**Hand-over after the visit to a group of teaching and clinic laboratories**

They want a top-loading steam autoclave of about 50 litres that stands on the floor and can be wheeled between rooms. Their old ones are slow, and too heavy to open for some of the staff. We expect to sell 2,000 a year.

**Load.** Fourteen 500 ml bottles at once, each 86 mm across, 176 mm high and 0.9 kg full; also instruments and cloth. Chamber of at least 45 litres. No single lift over 10 kg when loading. Nothing that rusts may touch the load.

**Cycles.** Saturated steam at 121 °C and 134 °C, with the air driven out first. From 15 °C to 121 °C within 40 minutes, with no load inside.

**Room.** Closed for a cycle, it must fit a floor space of 600 x 600 mm and stay under a shelf at 1,050 mm. At most 75 kg empty. Floors slope by up to 5°, and it must stand there with its lid open.

**Handling.** One person opens and shuts the lid with no more than 30 N at its front edge, and it stays up by itself once fully raised. Closing takes no tools. The machine is emptied without tipping it.

**Connections.** 220 V, 50 Hz, from a 16 A outlet. Exhaust steam leaves through the laboratory's own hose of 10 mm bore.

**Cleaning.** Spilled water every day, and wiping with 70% ethanol.

**Cost.** Works cost of 900 euros at most.

**Our works.** A stainless sheet and vessel shop. It won't pay for dedicated tools for cabinet parts, and skilled welders are its bottleneck. Every vessel is pressure-tested with water before it leaves.

## Design

**How fourteen bottles set the chamber**

The 10 kg lift comes first. Fourteen full bottles weigh 12.6 kg, so one carrier is out. Seven bottles weigh 6.3 kg, and with a basket of about 2 kg the lift is 8.3 kg. Two layers of seven it is. Three layers of five would allow a narrower vessel, but each layer takes 205 mm, and the closed machine would grow from 928 to about 1,130 mm, past the shelf.

Seven bottles in a hexagon need 3 x 86 = 258 mm. I take a bore of 350 mm, with baskets 328 mm inside, which leaves 35 mm all round for fingers and a folding bail. The depth is 550 mm: 120 for water and sieve plate, two baskets at 205, and 20 for a loose inner lid. Less the corners of the dished bottom, that is about 50 litres.

Six litres of water stand about 86 mm deep at the middle. The heater's loop tops out at 46 mm and the sieve plate lies at 115 mm, so the heater is covered and the load stays dry.

Heating that water by 106 K takes 2.7 MJ, and at most 50 kg of hot steel takes as much again. At 2 kW that is 44 minutes before any losses, which is too slow. At 3 kW it is 30 minutes, and 3,000 / 220 = 13.6 A suits the outlet.

**Holding the lid down**

Steam at 134 °C stands at about 0.20 MPa. I allow 0.22 in use, and design for the safety valve's setting of 0.24. Over the seal groove's outer radius of 191 mm that is 0.24 x π x 191² = 27.5 kN.

One central screw under a crossbar would be quick to use. But 27.5 kN in the middle of a 456 mm span gives 3.1 kN·m; at 140 MPa that needs a solid bar of about 40 x 58 mm, some 8 kg on a lid that I want light. A rotating bayonet ring needs ramps machined on two large rings, which I don't expect the cost to bear. Eight M12 swing bolts are bought, stay on the machine and turn by hand. With about 600 N each to squeeze the seal, a bolt carries some 4 kN, or 48 MPa on its 84 mm² of thread. That pull bends its pivot pin to about 210 MPa, which is where 304 yields, so the pins are of hardened 17-4PH, with over three times the yield strength. Oval eye nuts, 66 mm wide, replace the spanner. Each sinks 1.5 mm into a seat, so that a tight nut can't slip off its slotted lug.

The silicone gasket has a dovetail foot in the flange and a round bead. With the lid 2 mm above the rim, the bead is squeezed by 1.5 of 9.5 mm, 16%. The foot bears on the outer wall and has 1 mm free at the inner one, so steam presses it home.

The shell is 2 mm of 304: 0.24 x 175 / 2 = 21 MPa. The lid's dome is 2.5 mm at a radius of 600 mm, 29 MPa. It is welded under a lip high in the lid ring, where its inward pull works against the twist from the bolts.

Flange and lid ring carry eight lugs each. Milling the flange from plate would start with 464 x 464 x 32 mm, a 54 kg blank, so the cost limit makes it a sand casting with its forks cast in. The lid ring also has thin hinge cheeks and a boss, so it is investment-cast. Sealing and seating faces are turned.

**An 11.9 kg lid for one hand**

With its handle the lid weighs about 27.5 N·m round its hinge, which means 60 N at a front lug 456 mm away. It needs help. A counterweight could sit only about 55 mm behind the pin within the floor space, and would weigh 51 kg. A torsion spring takes the pin's own room: 7 mm wire, 47 mm coil, 9.25 turns, 0.28 N·m a degree. Wound by 106° it gives 30 N·m, so the freed lid rises about 9° by itself. The stress is high, about 990 MPa, hence 301 spring wire; its life isn't shown, and has to be worked out and tested. The coil sits on a turned PA6 mandrel. The lid stops at 95°, held there by about 6 N·m. Slots in the hinge ears let it move 1 mm down and 2 mm up with the gasket.

Without a handle, a gloved hand would have to take a hot lug. So a bought bar handle of glass-filled nylon, 26 mm thick and 80 mm long, stands out in front, midway between two nuts. A neck of 15 mm holds it off the hot ring. It weighs 0.1 kg and adds 0.5 N·m, which the spring bears as it is.

**Hanging a hot vessel in a cool cabinet**

On legs, 430 mm of shell would grow by nearly 1 mm when hot and take up most of the 1 mm by which the deck seal is squeezed. So the vessel hangs by its flange on a folded top frame, and grows downward. Four spacers hold the flange 3 mm above the deck, and a felt jacket 10 mm thick wraps the shell.

Painted steel would rust at its punched edges under daily spills, so the cabinet is brushed 304. With no money for dedicated tools, base, top frame, deck and panels are punched or laser-cut and folded. Front and rear are spot-welded to base and top frame, which leaves the welders for the vessel. The side panels come off with two screws each, and open both sides for assembly and service.

The castors stand 340 mm apart across and 395 mm front to back, because the open lid moves the weight rearward.

**Steam, water and current**

The air leaves low in the chamber, past a temperature probe in a tee, through a solenoid valve that is open without power. It also lets air in as the chamber cools. A nipple takes the 10 mm hose. The drain starts at the bottom's lowest point and falls to a tap.

Current passes a two-pole breaker, contactor, solid-state relay and overheat cut-out to the heater. Low water or excess pressure drops the contactor. These parts are bought, as are gauge, safety valve and fittings. Main board, relay and contactor sit low at the rear under a drip hood. One unbroken polyester film covers displays and keys against ethanol. A housing and keys of ABS would need moulds, and the ABS a trial with ethanol. So the housing is folded from 1 mm 304, its corners closed with silicone, and the key caps are bought. A plotter cuts the films and the deck seal, which spares their dies.

**Order of assembly**

Weld the cabinet, add the castors, and fit gauge, controls and tap while it is empty. Weld, passivate and water-test the vessel, with its lid bolted on for the test; wrap it, and fit heater, float switch, gasket and bolts. Lay on deck and seal, lower the vessel through and screw it down from below. Fit pipes, valves and electrics, mostly through the open sides. Screw the handle into the lid. Put in plate and baskets, then pin on the lid upright, where only 11° of wind is left in its spring. Add the nuts, run a hot cycle and close the sides.

**Check against the brief**

The model that follows still lacks the guard and the feet asked for below. Both hold up its release.

- Fourteen bottles, 45 litres: met, seven a layer, about 50 litres. Instruments and cloth go into the same baskets; whether steam reaches all through cloth is to be tested.
- Lift of 10 kg: met, about 8.3 kg.
- Nothing rusting at the load: met, 304 and silicone.
- 121 and 134 °C, air driven out: to be tested. Strength: to be shown by the water test, which must take in each lid with its bolts; its pressure has still to be set.
- 40 minutes: to be tested; 30 without losses.
- 16 A: met, 13.6 A for the heater and about 0.2 A for the controls.
- 600 x 600 x 1,050 mm: as modelled about 521 x 584 x 928 over tap, nuts, handle and hinge; to be measured again over guard, feet and the hose's bend.
- 75 kg: 66.8 kg as modelled; whether guard and feet keep within the other 8.2 kg must be checked.
- Lid at 30 N: met by calculation, 6 N·m / 0.456 m = 13 N off the stop, or about 19 N where the floor falls 5° to the rear; friction is to be tested. It stays up once fully raised, also on the slope; let go below about 60°, it sinks back.
- No tools: an estimated 3 N·m a nut, to be tested.
- 5° slope, lid open: estimated good to 10° before it tips, to be tested, as is the hold of the two rear brakes.
- Emptying, hose and wheels: met; the drain falls from 285 to 133 mm above the floor, the nipple suits a 10 mm bore, and the four castors bear 50 kg each.
- Daily spills: to be tested, with the deck's skirt and seal and the corners of the folded control housing.
- Ethanol: met by the choice of materials, steel, polyester film and the handle's nylon.
- 900 euros: not costed; that must be done before release, guard and feet included.
- 2,000 a year: not shown; the welders' hours on vessel, lid and baskets must be added up.
- No dedicated cabinet tools: met; the sheet parts and the control housing are cut and folded, the key caps bought, and films and deck seal cut on a plotter.

Two needs of safety are missed, and can't stay so. Nothing stops a user from loosening nuts under pressure: there is no interlock, so the rule is to open only with the gauge at zero. A guard over all eight, locked by a pin that chamber pressure drives, must keep hands off them till then, and a switch must keep the heater off without it. Full bottles can boil over even at zero, so the guard must also stay locked until they have cooled; how to sense that is still open. The guard's shape round nuts and handle, and the pin's area and return spring, have to be worked out. With the lid open and the rear wheels braked, a push of about a tenth of the machine's weight at the lid's top tips it. Feet let down outside the castors must raise that to a fifth, as IEC 61010-1 asks, and be so locked to the guard that they stay down whenever it is off; their reach within 600 x 600 mm has to be worked out. 
Three tests are due besides: the bolts' pivot pins need a load test, the lid's spring needs a life test, and how hot the lid's handle and the spring's mandrel get must be measured after a cycle at 134 °C.

design.py (build123d, millimetres) builds the pieces and their assembly, and ends with product, the parts list, where each made piece names the folder of its shop programs. Its other words: bodies: what moves as one, the first standing still; joins: how the copies of a body hold; joints: a tree, each at 0 in the pose drawn; after: joints that move first; holds_by: the pair that keeps a setting, or hand, or load; loose: taken away before the rest moves; stops: copies that meet at the end of a range; loops: pins that close a linkage; springs: their two ends; order: each copy with the way it comes from, and how far; show: about six seconds of the product at work; comes_out: pulls right out; in_place: wound, tied or threaded where it sits; carries: the load of its use; yearly: how many are made in a year; spec: the ratings, loads, sizes and flows of such a product; harnesses: wires and cables with their ends, holds and runs, cut to length. Part 1 of 3:

FILE: design.py
"""Vertical steam autoclave, 50 L, with a hinged lid and eight swing bolts."""
from math import asin, cos, degrees, hypot, radians, sin, sqrt

from build123d import *


# Cabinet
WIDTH, FLOOR_Z, DECK_Z = 460, 70, 800
HALF = WIDTH / 2
SKIN, PLATE, BASE_T = 1, 2, 2.5  # sheet of the panels, the top frame and the base
INSIDE = HALF - SKIN
PANEL_TOP = DECK_Z - 3
SEAM_Y, SEAM_GAP, LIP = 157, 0.8, 12
DECK_W, DECK_SKIRT = WIDTH + 3, 24
TRAY_H, NOTCH_W, NOTCH_DEPTH = 25, 6, 12
DECK_HOLE, RELIEF_HOLE = 386, 30
DECK_GAP, DECK_SEAL_T, SPACER_D = 3, 4, 9  # spacers and a sponge seal under the flange keep heat and spills from the cabinet
HOOD_XZ, HOOD_W, HOOD_REACH, HOOD_LAP, HOOD_FALL = (20, 305), 240, 90, 15, 10  # drip hood over the electrics
VENT_L, VENT_W, VENT_PITCH, VENT_COUNT = 22, 3.5, (28, 10), (3, 10)
VENT_GROUPS = [(y, z) for y in (-83, 83) for z in (183, 657)]
SIDE_SCREW_Y, SIDE_SCREW_Z = 142, 83
COLLAR_H = 1  # drawn behind the side screws
CASTOR_SPAN = (340, 395)  # stretched from front to back, to stand at 10 degrees with the lid open
CASTOR_PLATE, CASTOR_HOLES, CASTOR_T = (67, 47), (52, 35), 2.5
WHEEL_D, WHEEL_W, TRAIL = 50, 20, 17
BRAKED, BRAKE_ON = (2, 4), 20  # the rear castors have a side brake, whose pedal rocks so far
CASTOR_HEADINGS = [55, 270, 165, 235]

# Vessel
BORE, DEPTH, WALL = 350, 550, 2
CROWN, KNUCKLE, BOTTOM_H = 350, 35, 88
RING_D, FLANGE_Z, FLANGE_H, RIM_D, RIM_H = 420, DECK_Z + DECK_GAP, 24, 396, 8
RIM_Z = FLANGE_Z + FLANGE_H + RIM_H
BOTTOM_Z = RIM_Z - DEPTH
SHELL_Z, SHELL_SEAT = BOTTOM_Z + BOTTOM_H, 10
SHELL_H = FLANGE_Z + SHELL_SEAT - SHELL_Z
WELD_GAP, DRAFT = 0.3, 1
GROOVE_R, GROOVE_W, GROOVE_DEPTH, DOVETAIL = 186, 10, 6, 1.5  # middle, mouth, depth, and undercut of each wall
GASKET_H, GASKET_BEAD, GASKET_CRUSH, GASKET_ROOM = 9.5, 6, 0.25, 1  # it bears on the outer wall, and steam gets in at the inner
MOUNT_R, MOUNT_DEPTH = 201.5, 12  # screws under the flange
G14, G12 = (13.157, 1.337), (20.955, 1.814)  # pipe threads 1/4 and 1/2 (ISO 7-1, ISO 228): major diameter, pitch; all are made up with sealant
STUB_L, TAPER_GAP = 12, 3  # a taper thread R seals in its socket Rp with the body standing off, and so can be turned to its pipe
SOCKET_D, RELIEF_SOCKET_D, SOCKET_L = 20, 28, 16
SOCKET_R = BORE / 2 + SOCKET_L  # they end flush with the bore, so that no basket catches
GAUGE_PORT, SENSOR_PORT, EXHAUST_PORT, RELIEF_PORT = (340, 765), (135, 420), (180, 420), (135, 765)  # angle, height
FLOAT_XY, FLOAT_Z = (30, -58), BOTTOM_Z + 10
CUTOUT_XY, CUTOUT_Z = (-110, 0), BOTTOM_Z + 22  # its stem sits in a pocket on the heater's tube
HEATER_X, HEATER_Y, SEAT_L, SEAT_W, SEAT_T, SEAT_Z = 28, 60, 84, 28, 15, BOTTOM_Z + 13  # one plate seats both bushes
SEAT_BORE, ORING_SEAT = 16.5, (22.4, 2)  # for a bush M16 x 1.5 and an O-ring 16 x 2.5
JACKET_Z, JACKET_H, JACKET_T, JACKET_PLAY = 310, 485, 10, 6  # it hangs on as a skirt round the bottom
RELIEF_R = 235

# Closure
BOLT_R, BOLT_L, PIVOT_H = 228, 80, 10
BOLT_ANGLES = [22.5 + 45 * k for k in range(8)]
LUG_W, LUG_TIP, LUG_ROUND, LUG_ROOT = 38, 243, 4, 8
FORK_W, FORK_ROOT, FORK_ROUND, SLOT_W = 15, 216, 3, 13
PIN_D, PIN_HOLE, PIN_HEAD_D, PIN_HEAD_H, PIN_TAIL = 9.8, 10, 14, 3, 4
CLIP_D, CLIP_T, CLIP_PLAY = 8, 1, 0.3  # DIN 6799 clip 8
LID_Z, LID_H = RIM_Z + 2, 23
NUT_SEAT_D, NUT_SEAT = 25, 1.5  # keeps a tight nut from slipping off its lug
NUT_Z = LID_Z + LID_H - NUT_SEAT
NUT_D, NUT_SHOULDER, NUT_NECK_D, NUT_H = 24, 25.5, 21, 37
EYE_W, EYE_H, EYE_WIRE, EYE_TOP = 66, 42, 9, 69.5
NUT_HEADINGS = [90, 75, 105, 25, 90, 25, 110, 25]
DOME_T, DOME_CROWN, DOME_TOP, DOME_LIP = 2.5, 600, 43, 4  # welded under a lip high in the ring, where its pull works against the bolts' twist
LEDGE, COVER_GROOVE_D = 10, 370  # floor and inner wall of the cover's groove
COVER_D, COVER_T, COVER_CROWN, COVER_KNUCKLE, COVER_H = 380, 0.8, 540, 12, 76
COVER_SCREW_ANGLES, COVER_SCREW_H, COVER_WASHER = [38 + 90 * k for k in range(4)], 15, (15, 5.3, 1.2)
COVER_PLAY, COVER_HOLE, COVER_TOP = 0.8, 5.5, LEDGE + 0.2 + COVER_H  # it is bedded in silicone on the ledge
GRIP_SEAT, GRIP_NECK, GRIP_D, GRIP_L = 209.7, 15, 26, 80  # the lid's handle, on a flat milled into the ring's front
LID_OPEN, BOLT_OUT, NUT_LOOSE, NUT_OFF = 95, 107.5, 4 * 360, 21 * 360

# Hinge: a torsion spring of 30 N m bears the lid, and lifts it a hand's width once the bolts are off
HINGE_Y, HINGE_Z, TAIL = 240, LID_Z + LID_H / 2, 28
SPRING_WIRE, COIL_D, COIL_TURNS, COIL_PITCH, SPRING_WIND = 7, 47, 9.25, 7.5, 106  # wound up so many degrees with the lid shut
COIL_L, FIXED_LEG, LID_LEG = COIL_TURNS * COIL_PITCH, 43, 48
MANDREL_D, MANDREL_L, MANDREL_BORE, MANDREL_PLAY, HINGE_PLAY = 37, 77.5, 10.2, 0.75, 0.5  # the mandrel has room to swell, and the coil to close down on it
COIL_SHIFT, COIL_ROOM = (COIL_D - SPRING_WIRE - MANDREL_D) / 2, 64  # the fixed leg pushes the coil forward on to the mandrel; the bracket is hollowed round it
CHEEK_W, EAR_W, EAR_R, EAR_SLOT = 8, 8, 13, 10.3
SPRING_BAY = MANDREL_L + 2 * MANDREL_PLAY
TONGUE_W = SPRING_BAY + 2 * CHEEK_W
HINGE_W = TONGUE_W + 2 * (HINGE_PLAY + EAR_W)
LID_SINK, LID_RISE = 1, 2  # the ears' slots let the lid follow the gasket
BLOCK_Z, BLOCK_H, BAR_W, BAR_H = 1, 20, 10, 13  # the bracket's foot and top, and its bar behind the spring's fixed leg
BOSS_Y, BOSS_W, BOSS_L, BOSS_HOLE = 198, 17, 12, 7.5  # on the lid, for the other leg

# Load carriers
REST_Z, REST_W, REST_LEG, REST_ANGLES = 400, 20, 18, range(30, 360, 60)
SIEVE_D, SIEVE_T, HOLE_D = 344, 1.5, 10
BASKET_D, BASKET_H, BASKET_T, BASKET_FLOOR_D, BASKET_FLOOR_T, RIM_WIRE = 330, 200, 0.8, 336, 1, 4
BASKET_COLUMNS, BASKET_ROWS, BASKET_HOLE = 36, range(30, 160, 18), 12
FOOT_D = 319  # a hoop under each floor holds it clear of the sieve plate, and nests in the rim below
BAIL_X, BAIL_H, BAIL_W, BAIL_T, BAIL_TAIL, BAIL_NECK, BAIL_REACH = 160, 191, 12, 3, 8, 18, 115
RIVET_HOLE, RIVET_GRIP, BAIL_REST_ANGLE = 4.2, 7, 8
HOLE_RINGS = [(30 * k, 6 * k) for k in range(1, 6)]  # radius, count
HANDLE_WIRE, HANDLE_SPAN, HANDLE_REACH, HANDLE_BEND = 6, 160, 42, 12
STACK = BASKET_FLOOR_T + BASKET_H + RIM_WIRE

# Plumbing
PIPE_D, PIPE_WALL, PIPE_BEND, PIPE_GRIP = 8, 1, 20, 10
ELBOW_RISE, ELBOW_REACH, TEE_H, COUPLING_L, VALVE_L = 12, 24, 25, 32, 58
GAUGE_X, GAUGE_Z, GAUGE_D, GAUGE_CASE, GAUGE_DEPTH = 152, 723, 70, 62, 26
GAUGE_STEM = 38  # from the panel's face to the elbow
CLAMP_SPAN, CLAMP_W, CLAMP_T, CLAMP_H, CLAMP_HOLE = 76, 24, 1.5, 27.5, 14.5
TAP_Y, TAP_Z, TAP_NECK = -202, 133, 22
VALVE_X, VALVE_Z = -200, 300

# Control housing, about its middle
PANEL_X, PANEL_Z = GAUGE_X, 553
HOUSING_W, HOUSING_L, HOUSING_RIM = 104, 244, 3
FACE_Z, OVERLAY_T, FILM_T = 25, 0.5, 0.2
OVERLAY_W, OVERLAY_L = HOUSING_W - 2 * HOUSING_RIM - 2, HOUSING_L - 2 * HOUSING_RIM - 2
DISPLAY_W, DISPLAY_L, DISPLAY_H = 40, 20.5, 8
DISPLAYS = [(-14, 72 + 21 * k) for k in (1, 0, -1)]
WINDOW = (DISPLAY_W + 1, 63.5)
LAMPS = [(31, 101 - 7.5 * k) for k in range(4)] + [(31, 53 - 7.5 * k) for k in range(2)]
LAMP_HOLE = 3.8
KEY_Y, KEY_PITCH, KEY_W, KEY_L, KEY_PLAY, KEY_TRAVEL = -44, 22.5, 11.5, 11.5, 0.5, 0.3
KEYS = [(-KEY_PITCH, KEY_Y), (0, KEY_Y + KEY_PITCH), (0, KEY_Y - KEY_PITCH), (KEY_PITCH, KEY_Y)]
KEY_H, KEY_WALL, KEY_BRIM, BRIM_T, STEM_D = 4.4, 1.3, 1, 1, 6.8
BRIM_PLAY = 1.9  # so that the housing never holds a switch down
KEY_Z = FACE_Z - SKIN - BRIM_PLAY - BRIM_T
BOARD_T, BOARD_TOP = 1.6, FACE_Z - DISPLAY_H
HOUSING_POSTS = [(x, y) for x in (-42, 42) for y in (-111.5, 111.5)]
BOARD_POSTS = [(x, KEY_Y + y) for x in (-KEY_PITCH, KEY_PITCH) for y in (-KEY_PITCH, KEY_PITCH)] + [(-41, 86), (41, 86)]
DISPLAY_BOARD, DISPLAY_BOARD_Y = (92, 186), 13
PLUG_Y, GROMMET_HOLE = -2, 28

# Electrics
SWITCH_Y = (HALF + SEAM_Y) / 2
BREAKER_Z, BREAKER_BODY, GLAND_Z, ROCKER_Z, ROCKER_BODY = 310, (32, 46, 40), 233, 131, (18, 22, 14)
MAIN_XZ, MAIN_BOARD, MAIN_HOLES, STANDOFF_L = (-25, 165), (130, 90), (120, 80), 10
CORD_D, GLAND_L = 10, 30  # H05VV-F 3G2.5 in a gland M20
RELAY_XZ, RELAY_HOLES, SINK_H, RELAY_H = (95, 165), 68, 50, 73
CONTACTOR_XZ, CONTACTOR_HOLES, CONTACTOR_H = (30, 255), 64, 48
FAN_XZ, FAN_HOLES, GRILLE = (-160, 165), 71.5, (6.5, 8, 8)  # grille: square hole, pitch, count
EARTH_XZ, BOND_XZ = (165, 180), (-160, 250)  # studs for the cord's earth and for the wire to the vessel
STUD_FOOT, EARTH_NUT_H, LUG_T, LOCK_T = 0.8, 4.7, 1, 0.6

# Breaker, about its toggle's pivot: in each pole a sprung plunger bears on the bead of a contact blade, and throws it over centre
TOGGLE_W, TOGGLE_HUB, TOGGLE_ARM, TOGGLE_THROW, TOGGLE_PLAY = 26, 14, 14, 25, 0.2
TOGGLE_RECESS, TOGGLE_TAIL, TRUNNION_D, TRUNNION_L = (24, 2), (8, 9.5), 3, 1.5
OVERTRAVEL = 3  # degrees left to the tail, so that the springs bear on the contacts
POLE_PITCH, POLE_ROOM, CONTACT_D, CONTACT_H = 18, 20, 4, 16
BLADE_W, BLADE_L, BLADE_T, BLADE_BEAD, BLADE_TILT = 7, 22, 1, 3, 15  # its length lies between the centres of its round foot and its bead
VEE_SINK = 1.5  # both ends rock so deep in a vee of 90 degrees
PLUNGER_D, PLUNGER_L, PLUNGER_POCKET, PLUNGER_SOCKET = 6, 13.5, 5.5, 3.1
CLICK_WIRE, CLICK_D, CLICK_FREE, CLICK_RATE, CLICK_SEAT = 0.5, 4, 15, 2, 5  # the plunger's spring, its N/mm, and the end of its bore
KNEE_R = BLADE_L * sin(radians(BLADE_TILT)) / sin(radians(TOGGLE_THROW))  # where plunger and blade meet
FULCRUM_DEPTH = KNEE_R * cos(radians(TOGGLE_THROW)) + BLADE_L * cos(radians(BLADE_TILT))
PLUNGER_TRAVEL = KNEE_R + BLADE_L - FULCRUM_DEPTH
CLICK_FITTED = CLICK_SEAT + KNEE_R + VEE_SINK - PLUNGER_L + PLUNGER_POCKET

UP = (Align.CENTER, Align.CENTER, Align.MIN)
CUT = Mode.SUBTRACT
X, Y, Z = Vector(1, 0, 0), Vector(0, 1, 0), Vector(0, 0, 1)


def polar(r, angle, z=0):
    return Vector(r * cos(radians(angle)), r * sin(radians(angle)), z)


def grid(dx, dy, x=0, y=0):
    """The four corners of a rectangle about x, y."""
    return [(x + i * dx / 2, y + j * dy / 2) for i in (-1, 1) for j in (-1, 1)]


def facing(origin, z_dir, x_dir=None):
    return Location(Plane(origin=origin, x_dir=x_dir, z_dir=z_dir))


def rod(d, start, end, mode=Mode.ADD):
    """Adds a cylinder between two points, or between two heights on the z axis."""
    a, b = (Vector(p) if isinstance(p, (tuple, Vector)) else Z * p for p in (start, end))
    add(Solid.make_cylinder(d / 2, (b - a).length, Plane(origin=a, z_dir=b - a)), mode=mode)


def slab(w, l, z0, z1, at=(0, 0), mode=Mode.ADD):
    """Adds a block between two heights."""
    with Locations((*at, z0)):
        Box(w, l, z1 - z0, align=UP, mode=mode)


def hexagon(flats, z0, z1):
    with BuildPart() as part:
        with BuildSketch(Plane.XY.offset(z0)):
            RegularPolygon(flats / 2, 6, major_radius=False)
        extrude(amount=z1 - z0)
    return part.part


def ring(outer, inner, height):
    with BuildPart() as part:
        with BuildSketch():
            Circle(outer / 2)
            Circle(inner / 2, mode=CUT)
        extrude(amount=height)
    return part.part


def folded(corners, t):
    """The section of a sheet, bent at an inner radius of one thickness; the corners lie on its middle plane."""
    with BuildSketch() as section:
        with BuildLine():
            FilletPolyline(*corners, radius=1.5 * t)
        trace(line_width=t)
    return section.sketch


def dish(d, crown, knuckle, height, grow=0):
    """The room inside a torispherical head with its pole at the origin, grown by a wall's thickness."""
    lean = degrees(asin((d / 2 - knuckle) / (crown - knuckle)))
    with BuildPart() as part:
        with BuildSketch(Plane.XZ):
            with BuildLine():
                top = CenterArc((0, crown), crown + grow, -90, lean)
                turn = CenterArc((d / 2 - knuckle, crown - (crown - knuckle) * cos(radians(lean))), knuckle + grow, lean - 90, 90 - lean)
                Polyline(turn @ 1, (d / 2 + grow, height), (0, height), top @ 0)
            make_face()
        revolve(axis=Axis.Z)
    return part.part


def cap(d, crown, height, grow=0):
    """As dish, for a spherical cap that has no knuckle."""
    with BuildPart() as part:
        with BuildSketch(Plane.XZ):
            with BuildLine():
                top = CenterArc((0, crown), crown + grow, -90, degrees(asin(d / 2 / (crown + grow))))
                Polyline(top @ 1, (d / 2, height), (0, height), top @ 0)
            make_face()
        revolve(axis=Axis.Z)
    return part.part


def hairpin(first, span, second, bend, d, wall=0):
    """Rod or tube bent to a U: it starts at the origin along +x, crosses along +y and returns along -x."""
    with BuildPart() as part:
        with BuildLine():
            FilletPolyline((0, 0), (first, 0), (first, span), (first - second, span), radius=bend)
        with BuildSketch(Plane.YZ):
            Circle(d / 2)
            if wall:
                Circle(d / 2 - wall, mode=CUT)
        sweep()
    return part.part


# Cabinet

def tray(side, height, t):
    middle = (side - t) / 2
    with BuildPart() as part:
        for plane in (Plane.XZ, Plane.YZ):
            with BuildSketch(plane):
                add(folded([(-middle, height), (-middle, t / 2), (middle, t / 2), (middle, height)], t))
            extrude(amount=side / 2 - 2.5 * t, both=True)
    return part.part


def frame_tray(t):
    """A tray inside the panels, notched for their lips."""
    with BuildPart() as part:
        add(tray(2 * INSIDE, TRAY_H, t))
        with GridLocations(2 * INSIDE, 2 * SEAM_Y, 2, 2):
            Box(2 * NOTCH_DEPTH, NOTCH_W, TRAY_H, align=UP, mode=CUT)
    return part.part


CASTORS = grid(*CASTOR_SPAN)
CASTOR_SCREWS = [p for c in CASTORS for p in grid(*CASTOR_HOLES, *c)]
MOUNTS = [tuple(polar(MOUNT_R, 45 + 90 * k))[:2] for k in range(4)]
DECK_HOLES = [((0, 0), DECK_HOLE), (tuple(polar(RELIEF_R, -RELIEF_PORT[0]))[:2], RELIEF_HOLE)] + [(p, 6.6) for p in MOUNTS]  # deck upside down


def make_base():
    with BuildPart() as part:
        add(frame_tray(BASE_T))
        with Locations(*CASTOR_SCREWS):
            Hole(6.6 / 2)
        for x, y in grid(2 * INSIDE, 2 * SIDE_SCREW_Y):
            with Locations(facing((x, y, SIDE_SCREW_Z - FLOOR_Z), (-x, 0, 0))):
                rod(4 + BASE_T, 0, BASE_T + COLLAR_H)  # drawn collar, tapped M4
                rod(4, 0, BASE_T + COLLAR_H, CUT)
    return part.part


def pierced(blank):
    with BuildPart() as part:
        add(blank)
        for at, d in DECK_HOLES:
            with Locations(at):
                Hole(d / 2)
    return part.part


def make_top_frame():
    return pierced(frame_tray(PLATE))


def make_deck():
    return pierced(tray(DECK_W, DECK_SKIRT, SKIN))


def make_deck_seal():
    with BuildPart() as part:
        add(ring(RING_D, DECK_HOLE, DECK_SEAL_T))
        with Locations(*MOUNTS):
            Hole(SPACER_D / 2)
    return part.part


def make_drip_hood():
    with BuildPart() as part:
        with BuildSketch(Plane.YZ):
            edge = polar(HOOD_REACH, 90 + HOOD_FALL) + Y * SKIN / 2
            add(folded([(HOOD_LAP, SKIN / 2), (0, SKIN / 2), edge], SKIN))
        extrude(amount=HOOD_W / 2, both=True)
    return part.part


# Openings as (centre, size): a diameter, or width and height. Face: x, z. Right return: y, z.
FRONT_HOLES = [((GAUGE_X, GAUGE_Z), GAUGE_CASE + 0.5), ((PANEL_X, PANEL_Z + PLUG_Y), GROMMET_HOLE),
               *[((PANEL_X + x, PANEL_Z + y), 3.4) for x, y in HOUSING_POSTS]]
FRONT_RETURN_HOLES = [((TAP_Y, TAP_Z), 13.5)]
RELAY_SCREWS = [(RELAY_XZ[0], RELAY_XZ[1] + k * RELAY_HOLES / 2) for k in (-1, 1)] + [(CONTACTOR_XZ[0] + k * CONTACTOR_HOLES / 2, CONTACTOR_XZ[1]) for k in (-1, 1)]
REAR_HOLES = [((VALVE_X, VALVE_Z), 13.5), *[(p, 4.2) for p in grid(*MAIN_HOLES, *MAIN_XZ)],
              *[(p, 5) for p in RELAY_SCREWS + grid(FAN_HOLES, FAN_HOLES, *FAN_XZ)]]
REAR_RETURN_HOLES = [((SWITCH_Y, BREAKER_Z), (BREAKER_BODY[0] + 0.3, BREAKER_BODY[1] + 0.3)), ((SWITCH_Y, GLAND_Z), 20.3),
                     ((SWITCH_Y, ROCKER_Z), (ROCKER_BODY[0] + 0.3, ROCKER_BODY[1] + 0.3))]


def end_panel(side, face_holes, return_holes):
    """The front (side -1) or rear (+1) panel: a channel with a lip on each return."""
    middle, seam = HALF - SKIN / 2, SEAM_Y + (SEAM_GAP + SKIN) / 2
    half = [(HALF - LIP, side * seam), (middle, side * seam), (middle, side * middle)]
    with BuildPart() as part:
        with BuildSketch(Plane.XY.offset(FLOOR_Z)):
            add(folded(half + [(-x, y) for x, y in reversed(half)], SKIN))
        extrude(amount=PANEL_TOP - FLOOR_Z)
        for plane, holes in ((Plane.XZ.offset(-side * HALF), face_holes), (Plane.YZ.offset(HALF), return_holes)):
            with BuildSketch(plane):
                for at, size in holes:
                    with Locations(at):
                        Rectangle(*size) if isinstance(size, tuple) else Circle(size / 2)
            extrude(amount=2 * SKIN, both=True, mode=CUT)
    return part.part


def make_front_panel():
    return end_panel(-1, FRONT_HOLES, FRONT_RETURN_HOLES)


def make_rear_panel():
    hole, pitch, count = GRILLE
    with BuildPart() as part:
        add(end_panel(1, REAR_HOLES, REAR_RETURN_HOLES))
        with BuildSketch(Plane.XZ):
            with Locations(FAN_XZ), GridLocations(pitch, pitch, count, count):
                Rectangle(hole, hole)
        extrude(amount=-HALF, mode=CUT)
    return part.part


def make_side_panel():
    # The left one is the same
    middle, seam = HALF - SKIN / 2, SEAM_Y - (SEAM_GAP + SKIN) / 2
    with BuildPart() as part:
        with BuildSketch(Plane.XY.offset(FLOOR_Z)):
            add(folded([(HALF - LIP, -seam), (middle, -seam), (middle, seam), (HALF - LIP, seam)], SKIN))
        extrude(amount=PANEL_TOP - FLOOR_Z)
        with BuildSketch(Plane.YZ):
            with Locations(*VENT_GROUPS), GridLocations(*VENT_PITCH, *VENT_COUNT):
                SlotOverall(VENT_L, VENT_W)
            with Locations((-SIDE_SCREW_Y, SIDE_SCREW_Z), (SIDE_SCREW_Y, SIDE_SCREW_Z)):
                Circle(4.5 / 2)
        extrude(amount=HALF, mode=CUT)
    return part.part


# Vessel

SHELL_PORTS = [(GAUGE_PORT, SOCKET_D), (SENSOR_PORT, SOCKET_D), (EXHAUST_PORT, SOCKET_D), (RELIEF_PORT, RELIEF_SOCKET_D)]
HEATER_SEATS = [(-HEATER_X, HEATER_Y), (HEATER_X, HEATER_Y)]
BOTTOM_PORTS = [((0, 0), BOTTOM_Z), (CUTOUT_XY, CUTOUT_Z), (FLOAT_XY, FLOAT_Z)]  # each with the height of its socket's mouth
BOTTOM_FORM = (BORE, CROWN, KNUCKLE, BOTTOM_H)
COVER_FORM = (COVER_D - 2 * COVER_T, COVER_CROWN, COVER_KNUCKLE, COVER_H)


def make_shell():
    with BuildPart() as part:
        add(ring(BORE + 2 * WALL, BORE, SHELL_H))
        for (angle, z), d in SHELL_PORTS:
            rod(d + WELD_GAP, z - SHELL_Z, polar(BORE, angle, z - SHELL_Z), CUT)
    return part.part


def make_bottom():
    with BuildPart() as part:
        add(dish(*BOTTOM_FORM, WALL))
        add(dish(*BOTTOM_FORM), mode=CUT)
        with BuildSketch():
            with Locations(*[at for at, _ in BOTTOM_PORTS]):
                Circle((SOCKET_D + WELD_GAP) / 2)
            with Locations((0, HEATER_Y)):
                SlotOverall(SEAT_L + WELD_GAP, SEAT_W + WELD_GAP)
        extrude(amount=BOTTOM_H, both=True, mode=CUT)
    return part.part


def lugged_disc():
    """The outline that flange and lid ring share."""
    with BuildSketch() as outline:
        Circle(RING_D / 2)
        with PolarLocations(LUG_TIP / 2, len(BOLT_ANGLES), BOLT_ANGLES[0]):
            Rectangle(LUG_TIP, LUG_W)
        fillet([v for v in outline.vertices() if hypot(v.X, v.Y) > LUG_TIP], LUG_ROUND)
        fillet([v for v in outline.vertices() if hypot(v.X, v.Y) < RING_D / 2 + 0.1 and abs(v.Y) > 1], LUG_ROOT)
    return outline.sketch


def flange_casting(stock=0):
    """Without its bore; it parts at the top of the lugs."""
    with BuildPart() as part:
        with BuildSketch(Plane.XY.offset(FLANGE_H)):
            add(lugged_disc())
            with PolarLocations(FORK_ROOT + LUG_W / 2, len(BOLT_ANGLES), BOLT_ANGLES[0]):
                RectangleRounded(LUG_W, FORK_W, FORK_ROUND, mode=CUT)
        extrude(amount=-FLANGE_H - stock)
        draft(part.faces().sort_by(Axis.Z)[1:-1], Plane.XY.offset(FLANGE_H).reverse(), DRAFT)
        with BuildSketch(Plane.XY.offset(FLANGE_H)):
            Circle(RIM_D / 2)
        extrude(amount=RIM_H + stock, taper=DRAFT)
        fillet([e for e in part.edges().filter_by(GeomType.CIRCLE) if abs(e.radius - RIM_D / 2) < 0.01], 3)
    return part.part


def dovetail(inner, outer):
    """The corners, as radius and height, of the gasket's groove or foot between the two radii of its mouth."""
    return [(inner - DOVETAIL, 0), (outer + DOVETAIL, 0), (outer, GROOVE_DEPTH), (inner, GROOVE_DEPTH)]


GROOVE = [(r, z + FLANGE_H + RIM_H - GROOVE_DEPTH) for r, z in dovetail(GROOVE_R - GROOVE_W / 2, GROOVE_R + GROOVE_W / 2)]


def make_flange():
    with BuildPart() as part:
        add(flange_casting())
        Hole(BORE / 2)
        rod(BORE + 2 * WALL + WELD_GAP, 0, SHELL_SEAT, CUT)
        with BuildSketch(Plane.XZ):
            Polygon(*GROOVE, align=None)
        revolve(axis=Axis.Z, mode=CUT)
        for angle in BOLT_ANGLES:
            pivot, across = polar(BOLT_R, angle, PIVOT_H), polar(LUG_W, angle + 90)
            rod(PIN_HOLE, pivot - across, pivot + across, CUT)
        for x, y in MOUNTS:
            rod(6, (x, y, 0), (x, y, MOUNT_DEPTH), CUT)
            rod(5, (x, y, 0), (x, y, MOUNT_DEPTH + 3), CUT)
    return part.part


def ear_slot():
    with BuildSketch(Plane.YZ) as slot:
        with Locations((HINGE_Y, HINGE_Z - FLANGE_Z + (LID_RISE - LID_SINK) / 2)):
            SlotCenterToCenter(LID_RISE + LID_SINK, EAR_SLOT, rotation=90)
    return slot.sketch


def make_hinge_bracket():
    """A frame with two ears that fits the flange's side; the lid's tails stop on its block, the spring bears on its bar."""
    stop_y, bar_y = HINGE_Y + TAIL * cos(radians(LID_OPEN)) - LID_H / 2, HINGE_Y + (COIL_D + SPRING_WIRE) / 2 - COIL_SHIFT
    ear_h = HINGE_Z - FLANGE_Z + LID_RISE
    with BuildPart() as part:
        with BuildSketch(Plane.YZ):
            Polygon((RIM_D / 2, BLOCK_Z), (bar_y + BAR_W, BLOCK_Z), (bar_y + BAR_W, BAR_H), (bar_y, BAR_H), (HINGE_Y + EAR_R, BAR_H + EAR_R), (HINGE_Y + EAR_R, ear_h),
                    (HINGE_Y - EAR_R, ear_h), (HINGE_Y - EAR_R, BLOCK_H), (RIM_D / 2, BLOCK_H), align=None)
            with Locations((HINGE_Y, ear_h)):
                Circle(EAR_R)
        extrude(amount=HINGE_W / 2, both=True)
        with BuildSketch():
            Circle(RING_D / 2)
            with Locations((0, (stop_y + bar_y) / 2)):
                RectangleRounded(HINGE_W - 2 * EAR_W, bar_y - stop_y, 0.5)
            with GridLocations(HINGE_W, RING_D, 2, 2):
                RectangleRounded(2 * EAR_W, 2 * EAR_R, 4)  # room for the weld beside the lugs
        extrude(amount=ear_h + EAR_R, mode=CUT)
        extrude(ear_slot(), amount=HINGE_W, both=True, mode=CUT)
        rod(COIL_ROOM, *[(side * SPRING_BAY / 2, HINGE_Y, HINGE_Z - FLANGE_Z) for side in (-1, 1)], CUT)
    return part.part


def make_gasket():
    """A dovetail foot, captive in its groove, and a round bead that the lid squeezes."""
    with BuildPart() as part:
        with BuildSketch(Plane.XZ):
            Polygon(*dovetail(GROOVE_R - GROOVE_W / 2 + GASKET_ROOM, GROOVE_R + GROOVE_W / 2 + GASKET_CRUSH), align=None)
            with Locations((GROOVE_R + GASKET_ROOM / 2, GASKET_H - GASKET_BEAD / 2 - 0.5)):
                SlotCenterToCenter(1, GASKET_BEAD, rotation=90)
        revolve(axis=Axis.Z)
    return part.part


def make_socket():
    return ring(SOCKET_D, G14[0], SOCKET_L)


def make_relief_socket():
    return ring(RELIEF_SOCKET_D, G12[0], SOCKET_L)


def make_heater_seat():
    with BuildPart() as part:
        with BuildSketch():
            SlotOverall(SEAT_L, SEAT_W)
        extrude(amount=SEAT_T)
        with Locations((-HEATER_X, 0, SEAT_T), (HEATER_X, 0, SEAT_T)):
            CounterBoreHole(SEAT_BORE / 2, ORING_SEAT[0] / 2, ORING_SEAT[1])
    return part.part


def make_plate_rest():
    with BuildPart() as part:
        with BuildSketch(Plane.XZ):
            add(folded([(-REST_LEG, -PLATE / 2), (-PLATE / 2, -PLATE / 2), (-PLATE / 2, -REST_LEG)], PLATE))
        extrude(amount=REST_W / 2, both=True)
    return part.part


def make_jacket():
    with BuildPart() as part:
        add(ring(BORE + 2 * WALL + 2 * JACKET_T, BORE + 2 * WALL, JACKET_H))
        for (angle, z), d in SHELL_PORTS:
            for flare in (0.9, 1.1):  # a hole of the flat strip widens outward as it is wrapped
                with BuildSketch(Plane(polar(flare * (BORE / 2 + WALL + JACKET_T / 2), angle, z - JACKET_Z), Z, polar(1, angle))):
                    Ellipse((d + JACKET_PLAY) / 2, flare * (d + JACKET_PLAY) / 2)
            loft(mode=CUT)
    return part.part


# Closure

BOSS_H = (LID_H + COIL_D + SPRING_WIRE - BOSS_HOLE) / 2  # the leg bears on the top of its hole
DOME_SEAT = [(r, DOME_TOP - DOME_CROWN + sqrt((DOME_CROWN + DOME_T) ** 2 - r**2)) for r in (BORE / 2, BORE / 2 - DOME_LIP)]
LID_BORE = [(BORE / 2, 0), *DOME_SEAT, (BORE / 2 - DOME_LIP, LID_H)]
SPRING_LEGS = [(root, root + leg) for root, leg in ((Vector(-COIL_L, COIL_D, 0) / 2, -Z * FIXED_LEG), (Vector(COIL_L, 0, COIL_D) / 2, -Y * LID_LEG))]


def lid_casting(stock=0):
    """The ring with its slotted lugs, two cheeks for the hinge and a boss for the spring's leg."""
    with BuildPart() as part:
        with BuildSketch() as outline:
            add(lugged_disc())
            with GridLocations(SPRING_BAY + CHEEK_W, 0, 2, 1):
                Rectangle(CHEEK_W, HINGE_Y + TAIL, align=(Align.CENTER, Align.MIN))
            fillet([v for v in outline.vertices() if abs(v.X) < TONGUE_W / 2 + 0.1 and 0 < v.Y < RING_D / 2], LUG_ROUND)
            with PolarLocations(BOLT_R - 6 + LUG_W / 2, len(BOLT_ANGLES), BOLT_ANGLES[0]):
                SlotOverall(LUG_W, SLOT_W, mode=CUT)
        extrude(amount=LID_H)
        for side in (-1, 1):
            rod(LID_H, *[(side * w / 2, HINGE_Y + TAIL, LID_H / 2) for w in (SPRING_BAY, TONGUE_W)])
        with BuildSketch(Plane.XZ.offset(-BOSS_Y)):
            SlotCenterPoint((COIL_L / 2, LID_H), (COIL_L / 2, BOSS_H), BOSS_W)
        extrude(amount=BOSS_L / 2, both=True)
        fillet(part.edges(Select.NEW), 1)
        with Locations((0, 0, LID_H)), PolarLocations(BOLT_R, len(BOLT_ANGLES), BOLT_ANGLES[0]):
            Hole(NUT_SEAT_D / 2, NUT_SEAT)
        rod(RING_D, -stock, LID_H)
        Hole(BORE / 2 - DOME_LIP - stock)
    return part.part


def make_lid_ring():
    with BuildPart() as part:
        add(lid_casting())
        with BuildSketch(Plane.XZ):
            Polygon((0, 0), *LID_BORE, (0, LID_H), align=None)
        revolve(axis=Axis.Z, mode=CUT)
        with Locations((0, 0, LEDGE)):
            add(ring(COVER_D + COVER_PLAY, COVER_GROOVE_D, LID_H), mode=CUT)
        rod(PIN_HOLE, *[(x, HINGE_Y, LID_H / 2) for x in (-TONGUE_W, TONGUE_W)], CUT)
        rod(BOSS_HOLE, *[(COIL_L / 2, BOSS_Y + y, BOSS_H) for y in (-BOSS_L, BOSS_L)], CUT)
        for angle in COVER_SCREW_ANGLES:
            rod(5, polar(COVER_D / 2 - 1, angle, COVER_SCREW_H), polar(RING_D / 2, angle, COVER_SCREW_H), CUT)
        for d, start in ((18, GRIP_SEAT), (8, GRIP_SEAT - 15)):  # the handle's seat, and its thread M8
            rod(d, (0, -start, LID_H / 2), (0, -RING_D, LID_H / 2), CUT)
    return part.part


def make_lid_spring():
    """As it sits wound up, its coils drawn as a plain ring: one leg points down, the other forward."""
    with BuildPart() as part:
        with BuildSketch():
            with Locations((0, COIL_D / 2)):
                SlotCenterToCenter(COIL_L, SPRING_WIRE)
        revolve(axis=Axis.X)
        for root, tip in SPRING_LEGS:
            rod(SPRING_WIRE - 0.01, root, tip)
    return part.part


def make_spring_mandrel():
    return ring(MANDREL_D, MANDREL_BORE, MANDREL_L)


def make_lid_dome():
    with BuildPart() as part:
        add(cap(BORE - WELD_GAP, DOME_CROWN, DOME_TOP, DOME_T))
        add(cap(BORE, DOME_CROWN, DOME_TOP), mode=CUT)
    return part.part


COVER_HOLE_Z = COVER_TOP - COVER_SCREW_H


def make_lid_cover():
    with BuildPart() as part:
        add(dish(*COVER_FORM, COVER_T))
        add(dish(*COVER_FORM), mode=CUT)
        for angle in COVER_SCREW_ANGLES:
            rod(COVER_HOLE, COVER_HOLE_Z, polar(COVER_D, -angle, COVER_HOLE_Z), CUT)
    return part.part


def eye_nut_casting(stock=0):
    with BuildPart() as part:
        with BuildLine(Plane.XZ):
            r, run, z = (EYE_H - EYE_WIRE) / 2, (EYE_W - EYE_H) / 2, EYE_TOP - EYE_H / 2
            Line((0, z - r), (run, z - r))
            CenterArc((run, z), r, -90, 180)
            Line((run, z + r), (0, z + r))
        with BuildSketch(Plane.YZ):
            with Locations((0, z - r)):
                Circle(EYE_WIRE / 2)
        sweep()
        mirror(about=Plane.YZ)
        with BuildSketch(Plane.XZ):
            Polygon((0, -stock), (NUT_D / 2, -stock), (NUT_D / 2, NUT_SHOULDER), (NUT_NECK_D / 2, NUT_SHOULDER + 1.5), (NUT_NECK_D / 2, NUT_H), (0, NUT_H), align=None)
        revolve(axis=Axis.Z)
    return part.part


def make_eye_nut():
    with BuildPart() as part:
        add(eye_nut_casting())
        rod(12, 0, EYE_TOP - EYE_H / 2, CUT)
    return part.part


def clevis_pin(grip):
    """A pin with a round head on z = 0, and a clip's groove beyond the grip."""
    with BuildPart() as part:
        Cylinder(PIN_HEAD_D / 2, PIN_HEAD_H, align=UP)
        fillet(part.edges().sort_by(Axis.Z)[-1], PIN_HEAD_H - 0.5)
        rod(PIN_D, 0, -grip - PIN_TAIL)
        chamfer(part.edges().sort_by(Axis.Z)[0], 0.5)
        with Locations((0, 0, -grip - CLIP_PLAY - CLIP_T - 0.05)):
            add(ring(PIN_HEAD_D, CLIP_D, CLIP_T + 0.05), mode=CUT)
    return part.part


def make_pivot_pin():
    return clevis_pin(LUG_W)


def make_hinge_pin():
    return clevis_pin(HINGE_W)


def make_swing_bolt():
    """GB/T 798 M12, about its eye."""
    with BuildPart() as part:
        rod(20, (0, -7, 0), (0, 7, 0))
        rod(12, 0, BOLT_L)
        chamfer(part.edges().sort_by(Axis.Z)[-1], 1)
        rod(10, (0, -7, 0), (0, 7, 0), CUT)
    return part.part


# Load carriers

def perforated(d, t):
    with BuildPart() as part:
        with BuildSketch():
            Circle(d / 2)
            Circle(1.5 * HOLE_D, mode=CUT)  # for a finger
            for r, count in HOLE_RINGS:
                with PolarLocations(r, count):
                    Circle(HOLE_D / 2, mode=CUT)
        extrude(amount=t)
    return part.part


def make_sieve_plate():
    return perforated(SIEVE_D, SIEVE_T)


def make_basket_floor():
    return perforated(BASKET_FLOOR_D, BASKET_FLOOR_T)


def make_basket_wall():
    with BuildPart() as part:
        add(ring(BASKET_D, BASKET_D - 2 * BASKET_T, BASKET_H))
        with Locations(*[(0, 0, z) for z in BASKET_ROWS]), PolarLocations(BASKET_D / 2, BASKET_COLUMNS, 180 / BASKET_COLUMNS):
            Cylinder(BASKET_HOLE / 2, 4 * BASKET_T, rotation=(0, 90, 0), mode=CUT)
        rod(RIVET_HOLE, (-BASKET_D, 0, BAIL_H), (BASKET_D, 0, BAIL_H), CUT)
    return part.part


def make_basket_rim():
    with BuildPart() as part:
        Torus((BASKET_D - BASKET_T) / 2, RIM_WIRE / 2)
    return part.part


def make_basket_foot():
    with BuildPart() as part:
        Torus(FOOT_D / 2, RIM_WIRE / 2)
    return part.part


def make_bail():
    """A strap that lies folded inside the rim, about its pivots; its slants are at 45 degrees."""
    half = [(BAIL_X, -BAIL_TAIL), (BAIL_X, BAIL_NECK), (BAIL_X - BAIL_REACH + BAIL_NECK, BAIL_REACH)]
    with BuildPart() as part:
        add(folded(half + [(-x, y) for x, y in reversed(half)], BAIL_T))
        extrude(amount=BAIL_W / 2, both=True)
        rod(RIVET_HOLE, (-BASKET_D, 0, 0), (BASKET_D, 0, 0), CUT)
    return part.part


def make_handle():
    return hairpin(HANDLE_REACH, HANDLE_SPAN, HANDLE_REACH, HANDLE_BEND, HANDLE_WIRE)


def make_inner_lid():
    with BuildPart() as part:
        Cylinder(BASKET_FLOOR_D / 2, BASKET_FLOOR_T, align=UP)
    return part.part


# Plumbing: each pipe is a U whose two ends are pushed into their fittings together

def port(at):
    """The outer face of a socket in the shell."""
    return facing(polar(SOCKET_R, *at), polar(1, at[0]), -Z)


def mouth(elbow):
    return (elbow * Pos(ELBOW_REACH, 0, ELBOW_RISE)).position


def pipe_run(start, end, out, clear):
    """The place and the three lengths of a pipe between two mouths that face the same way."""
    along = (end - start).dot(out)
    across = end - start - out * along
    first = PIPE_GRIP + clear + max(along, 0)
    return facing(start - out * PIPE_GRIP, out.cross(across), out), (first, across.length, first - along)


DRAIN_ELBOW = facing((0, 0, BOTTOM_Z - SOCKET_L), -Z, -X)
EXHAUST_TEE = facing(port(EXHAUST_PORT).position, -X, -Y)
GAUGE_ELBOW = facing((GAUGE_X, GAUGE_STEM - HALF + 8, GAUGE_Z), Y, -Z)
DRAIN_RUN = pipe_run(mouth(DRAIN_ELBOW), Vector(INSIDE - COUPLING_L, TAP_Y, TAP_Z), -X, 30)
EXHAUST_RUN = pipe_run(mouth(EXHAUST_TEE), Vector(VALVE_X, INSIDE - VALVE_L, VALVE_Z), -Y, 30)
GAUGE_RUN = pipe_run(mouth(port(GAUGE_PORT)), mouth(GAUGE_ELBOW), -Z, 70)  # its loop traps water ahead of the gauge


def make_drain_pipe():
    return hairpin(*DRAIN_RUN[1], PIPE_BEND, PIPE_D, PIPE_WALL)


def make_exhaust_pipe():
    return hairpin(*EXHAUST_RUN[1], PIPE_BEND, PIPE_D, PIPE_WALL)


def make_gauge_pipe():
    return hairpin(*GAUGE_RUN[1], PIPE_BEND, PIPE_D, PIPE_WALL)


def make_gauge_clamp():
    middle = (CLAMP_SPAN - CLAMP_T) / 2
    with BuildPart() as part:
        with BuildSketch(Plane.XZ):
            add(folded([(-middle, CLAMP_H + CLAMP_T), (-middle, CLAMP_T / 2), (middle, CLAMP_T / 2), (middle, CLAMP_H + CLAMP_T)], CLAMP_T))
        extrude(amount=CLAMP_W / 2, both=True)
        Hole(CLAMP_HOLE / 2)
    return part.part


# Controls

def make_control_housing():
    """Folded, with its top and bottom over the ends of its sides; silicone closes the corners."""
    straight = FACE_Z - 2.5 * SKIN
    with BuildPart() as part:
        for plane, w, l in ((Plane.XZ, HOUSING_W, HOUSING_L), (Plane.YZ, HOUSING_L, HOUSING_W)):
            middle, face = (w - SKIN) / 2, FACE_Z - SKIN / 2
            with BuildSketch(plane):
                add(folded([(-middle, 0), (-middle, face), (middle, face), (middle, 0)], SKIN))
            extrude(amount=l / 2 - 2.5 * SKIN, both=True)
        for side in (-1, 1):
            slab(HOUSING_W, SKIN, 0, straight, (0, side * (HOUSING_L - SKIN) / 2))
            slab(SKIN, HOUSING_L - 2 * SKIN - 0.4, 0, straight, (side * (HOUSING_W - SKIN) / 2, 0))
        with BuildSketch(Plane.XY.offset(FACE_Z)):
            add(face_openings())
            with Locations(*HOUSING_POSTS, *BOARD_POSTS):
                Circle(4.2 / 2)  # for standoffs, which the overlay covers
        extrude(amount=-2 * SKIN, mode=CUT)
    return part.part


def face_openings():
    with BuildSketch() as openings:
        with Locations(DISPLAYS[1]):
            RectangleRounded(*WINDOW, 0.5)
        with Locations(*LAMPS):
            Circle(LAMP_HOLE / 2)
        with Locations(*KEYS):
            Ellipse(KEY_W / 2 + KEY_PLAY, KEY_L / 2 + KEY_PLAY)
    return openings.sketch


def make_face_film():
    """One unbroken sheet over displays, lamps and keys; the overlay under it holds it off the keys' edges."""
    with BuildPart() as part:
        with BuildSketch():
            RectangleRounded(OVERLAY_W, OVERLAY_L, 1)
        extrude(amount=FILM_T)
    return part.part


def make_overlay():
    with BuildPart() as part:
        with BuildSketch():
            RectangleRounded(OVERLAY_W, OVERLAY_L, 1)
            add(face_openings(), mode=CUT)
        extrude(amount=OVERLAY_T)
    return part.part


def make_key():
    with BuildPart() as part:
        with BuildSketch():
            Ellipse(KEY_W / 2 + KEY_BRIM, KEY_L / 2 + KEY_BRIM)  # the brim keeps it in the housing
        extrude(amount=BRIM_T)
        for inset, height, mode in ((0, KEY_H, Mode.ADD), (KEY_WALL, KEY_H - KEY_WALL, CUT)):
            with BuildSketch():
                Ellipse(KEY_W / 2 - inset, KEY_L / 2 - inset)
            with BuildSketch(Plane.XY.offset(height)):
                Ellipse(KEY_W / 2 - inset - 0.1, KEY_L / 2 - inset - 0.1)
            loft(mode=mode)
        with BuildSketch(Plane.XY.offset(BRIM_T)):
            Circle(STEM_D / 2 + 1.4)
            RegularPolygon((STEM_D - 0.1) / 2, 6, major_radius=False, mode=CUT)  # six flats grip the switch's stem as ribs do
        extrude(amount=KEY_H - KEY_WALL - BRIM_T)
    return part.part


def board(size, centre, holes, d):
    with BuildPart() as part:
        with BuildSketch():
            with Locations(centre):
                Rectangle(*size)
            with Locations(*holes):
                Circle(d / 2, mode=CUT)
        extrude(amount=BOARD_T)
    return part.part


def make_display_board():
    return board(DISPLAY_BOARD, (0, DISPLAY_BOARD_Y), BOARD_POSTS, 3.2)


def make_main_board():
    return board(MAIN_BOARD, (0, 0), grid(*MAIN_HOLES), 3.2)

# Bought units, to their outside sizes

def make_castor_plate():
    with BuildPart() as part:
        with BuildSketch(Plane.XY.offset(FLOOR_Z)):
            RectangleRounded(*CASTOR_PLATE, 6)
            with GridLocations(*CASTOR_HOLES, 2, 2):
                Circle(6.6 / 2, mode=CUT)
        extrude(amount=-CASTOR_T)
        rod(36, FLOOR_Z - 6, FLOOR_Z)
    return part.part


def make_castor_fork():
    axle, top = (TRAIL, WHEEL_D / 2), FLOOR_Z - 6
    with BuildPart() as part:
        with BuildSketch(Plane.XZ):
            Polygon((-18, top), (-18, top - 14), (TRAIL - 15, axle[1] - 5), (TRAIL + 18, axle[1] + 8), (TRAIL + 3, top - 12), (18, top), align=None)
            with Locations(axle):
                Circle(20)
        extrude(amount=WHEEL_W / 2 + 5, both=True)
        rod(30, (TRAIL, -WHEEL_W / 2 - 6, axle[1]), (TRAIL, WHEEL_W / 2 + 6, axle[1]))
        with BuildSketch(Plane.XZ):  # ribs
            SlotCenterPoint((TRAIL - 4, 42), axle, 14)
            with Locations((0, top)):
                Rectangle(80, 20, align=(Align.CENTER, Align.MIN), mode=CUT)
        extrude(amount=WHEEL_W / 2 + 7, both=True)
        rod(44, top - 7, top)
        rod(WHEEL_D + 6, (TRAIL, -WHEEL_W / 2 - 0.5, axle[1]), (TRAIL, WHEEL_W / 2 + 0.5, axle[1]), CUT)
        rod(6, (TRAIL, -30, axle[1]), (TRAIL, 30, axle[1]), CUT)
    return part.part


def make_castor_brake():
    """A pedal that rocks on the axle's end; its cam, which pinches the wheel, is left out"""
    cheek = WHEEL_W / 2 + 7
    with BuildPart() as part:
        rod(18, cheek, cheek + 3)
        slab(44, 3, cheek, cheek + 10, (0, 8))
        rod(9, cheek, cheek + 1.5, CUT)
    return part.part


def make_castor_axle():
    with BuildPart() as part:
        rod(9, -WHEEL_W / 2 - 8.5, WHEEL_W / 2 + 8.5)
        fillet(part.edges().filter_by(GeomType.CIRCLE), 1.2)
        Cylinder(5, WHEEL_W + 14, mode=CUT)
        Cylinder(3, WHEEL_W + 14)
    return part.part


def make_castor_wheel():
    with BuildPart() as part:
        Cylinder(WHEEL_D / 2, WHEEL_W)
        fillet(part.edges().filter_by(GeomType.CIRCLE), 4)
        Hole(3.05)
    return part.part


def make_lid_handle():
    """A grip on a thin neck, which holds it off the hot ring."""
    with BuildPart() as part:
        rod(GRIP_D, GRIP_NECK, GRIP_NECK + GRIP_L)
        fillet(part.edges().filter_by(GeomType.CIRCLE), 4)
        rod(16, 0, GRIP_NECK)
        rod(8, 0, -14)
    return part.part


def make_heater():
    lift, loop, turn, bend = 28, 120, 20, 12
    corner = sqrt((loop - turn) ** 2 - (HEATER_X + turn) ** 2)
    joint = Vector(HEATER_X + turn, corner) * (loop / (loop - turn)) + Z * lift
    with BuildPart() as part:
        with BuildLine():
            leg = FilletPolyline((HEATER_X, HEATER_Y, 0), (HEATER_X, HEATER_Y, lift), (HEATER_X, corner, lift), radius=bend)
            TangentArc(leg @ 1, joint, tangent=Y)
            ThreePointArc(joint, (loop, 0, lift), (0, -loop, lift))
        with BuildSketch():
            with Locations(HEATER_SEATS[1]):
                Circle(5)
        sweep()
        with Locations(HEATER_SEATS[1]):
            rod(28, 0, 5)
            rod(16, 0, -28)
            rod(9, -28, -34)
        slab(6.3, 0.8, -43, -34, HEATER_SEATS[1])
        mirror(about=Plane.YZ)
        with Locations((*CUTOUT_XY, lift - 9)):
            add(ring(12, 6.1, 18))  # the cut-out's pocket, brazed on
    return part.part


def screw_in(gap=TAPER_GAP):
    """A hexagon that stands this far above z = 0, with a 1/4 stub below it."""
    with BuildPart() as part:
        add(hexagon(19, gap, gap + 6))
        rod(G14[0], gap, gap - STUB_L)
    return part.part


def make_probe():
    """It reaches through the tee to the chamber's wall, where all air leaves past its tip: the coldest place."""
    with BuildPart() as part:
        add(hexagon(14, 0, 7))
        rod(10, 0, -7)
        rod(3, 0, -TEE_H - SOCKET_L + 0.5)
    return part.part


def make_pressure_sensor():
    with BuildPart() as part:
        add(screw_in())
        rod(10, 6, 22)
        rod(22, 22, 55)
    return part.part


def make_cutout():
    with BuildPart() as part:
        add(screw_in())
        rod(6, 0, -SOCKET_L - 28)
        rod(24, 6, 22)
        for x in (-7, 7):
            slab(0.8, 6.3, 22, 31, (x, 0))
    return part.part


def make_float_switch():
    with BuildPart() as part:
        add(screw_in())
        rod(8, 6, 92)
        rod(28, 30, 56)
        rod(14, 92, 94)
        rod(8, 0, -SOCKET_L - 4)
    return part.part


def elbow_body(top=ELBOW_RISE + 8):
    with BuildPart() as part:
        slab(16, 16, TAPER_GAP, top)
        with Locations(facing(Z * ELBOW_RISE, X, Z)):
            rod(12, 0, ELBOW_REACH)
            add(hexagon(14, ELBOW_REACH - 11, ELBOW_REACH))
            rod(PIPE_D, ELBOW_REACH - PIPE_GRIP, ELBOW_REACH, CUT)
            rod(6, 0, ELBOW_REACH, CUT)
    return part.part


def make_elbow():
    with BuildPart() as part:
        add(elbow_body())
        rod(G14[0], TAPER_GAP, TAPER_GAP - STUB_L)
        rod(6, -STUB_L, ELBOW_RISE + 3, CUT)
    return part.part


def make_probe_tee():
    with BuildPart() as part:
        add(elbow_body(TEE_H))
        rod(G14[0], TAPER_GAP, TAPER_GAP - STUB_L)
        rod(7, -STUB_L, TEE_H, CUT)
        rod(10, TEE_H - 8, TEE_H, CUT)
    return part.part


def make_gauge_elbow():
    """Its swivel nut draws the gauge's stem on to a flat washer, whichever way the elbow points."""
    with BuildPart() as part:
        add(elbow_body())
        add(hexagon(19, -8, 3))
        rod(14, -8, 1, CUT)
        rod(6, 0, ELBOW_RISE + 3, CUT)
    return part.part


def make_coupling():
    with BuildPart() as part:
        add(hexagon(19, 0, 17))
        rod(12, 0, COUPLING_L)
        add(hexagon(14, COUPLING_L - 11, COUPLING_L))
        rod(G14[0], 0, 14, CUT)
        rod(6, 0, COUPLING_L, CUT)
        rod(PIPE_D, COUPLING_L - PIPE_GRIP, COUPLING_L, CUT)
    return part.part


def make_exhaust_valve():
    # Its seat and plunger, which shut the bore while the coil is fed, are left out
    with BuildPart() as part:
        slab(24, 24, 0, 42)
        rod(12, 0, VALVE_L)
        add(hexagon(14, VALVE_L - 11, VALVE_L))
        rod(14, (0, 0, 22), (0, 56, 22))
        slab(28, 34, 8, 36, (0, 33))  # coil
        rod(G14[0], 0, 14, CUT)
        rod(6, 0, VALVE_L, CUT)
        rod(PIPE_D, VALVE_L - PIPE_GRIP, VALVE_L, CUT)
    return part.part


def make_nipple():
    with BuildPart() as part:
        add(screw_in(0))
        for z in (6, 13, 20):
            with Locations((0, 0, z)):
                Cone(5.75, 4.8, 7, align=UP)  # barbs for a hose of 10 mm bore
        Hole(3)
    return part.part


RELIEF_REACH = RELIEF_R - SOCKET_R


def make_relief_elbow():
    with BuildPart() as part:
        rod(G12[0], -13, TAPER_GAP)
        add(hexagon(24, TAPER_GAP, TAPER_GAP + 8))
        rod(22, TAPER_GAP, RELIEF_REACH)
        rod(28, (13, 0, RELIEF_REACH), (-24, 0, RELIEF_REACH))
        rod(14, -13, RELIEF_REACH, CUT)
        rod(14, (7, 0, RELIEF_REACH), (-24, 0, RELIEF_REACH), CUT)
        rod(G12[0], (-10, 0, RELIEF_REACH), (-24, 0, RELIEF_REACH), CUT)
    return part.part


def make_safety_valve():
    with BuildPart() as part:
        rod(G12[0], -27, 2)
        add(hexagon(27, 2, 12))
        rod(24, 12, 46)
        rod(12, -27, 12, CUT)
        rod(12, (-6, 0, 22), (12, 0, 22), CUT)  # the outlet faces the rear corner, away from the user
        rod(5.1, 30, 46, CUT)
    return part.part


def make_safety_stem():
    with BuildPart() as part:
        rod(5, 30, 54)
        with Locations((0, 0, 64)):
            Torus(11, 1.5, rotation=(90, 0, 0))
    return part.part


SPOUT = Vector(TAP_NECK + 5, 0, 17)
SPOUT_TIP = SPOUT + Vector(sin(radians(30)), 0, -cos(radians(30))) * 30


def make_tap():
    neck = Vector(TAP_NECK, 0, 0)
    with BuildPart() as part:
        rod(23, (0, 0, 0), (4, 0, 0))
        fillet(part.edges().sort_by(Axis.X)[-1], 2.5)
        rod(G14[0], (0, 0, 0), (-STUB_L, 0, 0))
        rod(13, (0, 0, 0), (TAP_NECK + 12, 0, 0))
        rod(15, neck, neck + Z * 32)
        rod(11, SPOUT, SPOUT_TIP)
        rod(6, (-STUB_L, 0, 0), neck + X * 2.5, CUT)
        rod(5, neck, neck + Z * 8, CUT)
        rod(10, neck + Z * 8, neck + Z * 32, CUT)
        rod(6, SPOUT + (SPOUT_TIP - SPOUT) / 20, SPOUT_TIP, CUT)
    return part.part


def make_tap_knob():
    with BuildPart() as part:
        with BuildSketch(Plane.XY.offset(25)):
            RectangleRounded(25, 25, 6)
        extrude(amount=26, taper=3)
        fillet(part.edges().group_by(Axis.Z)[-1], 3)
        rod(16, 25, 38, CUT)
        rod(10, 22, 38)
        rod(7, 8, 22)
    return part.part
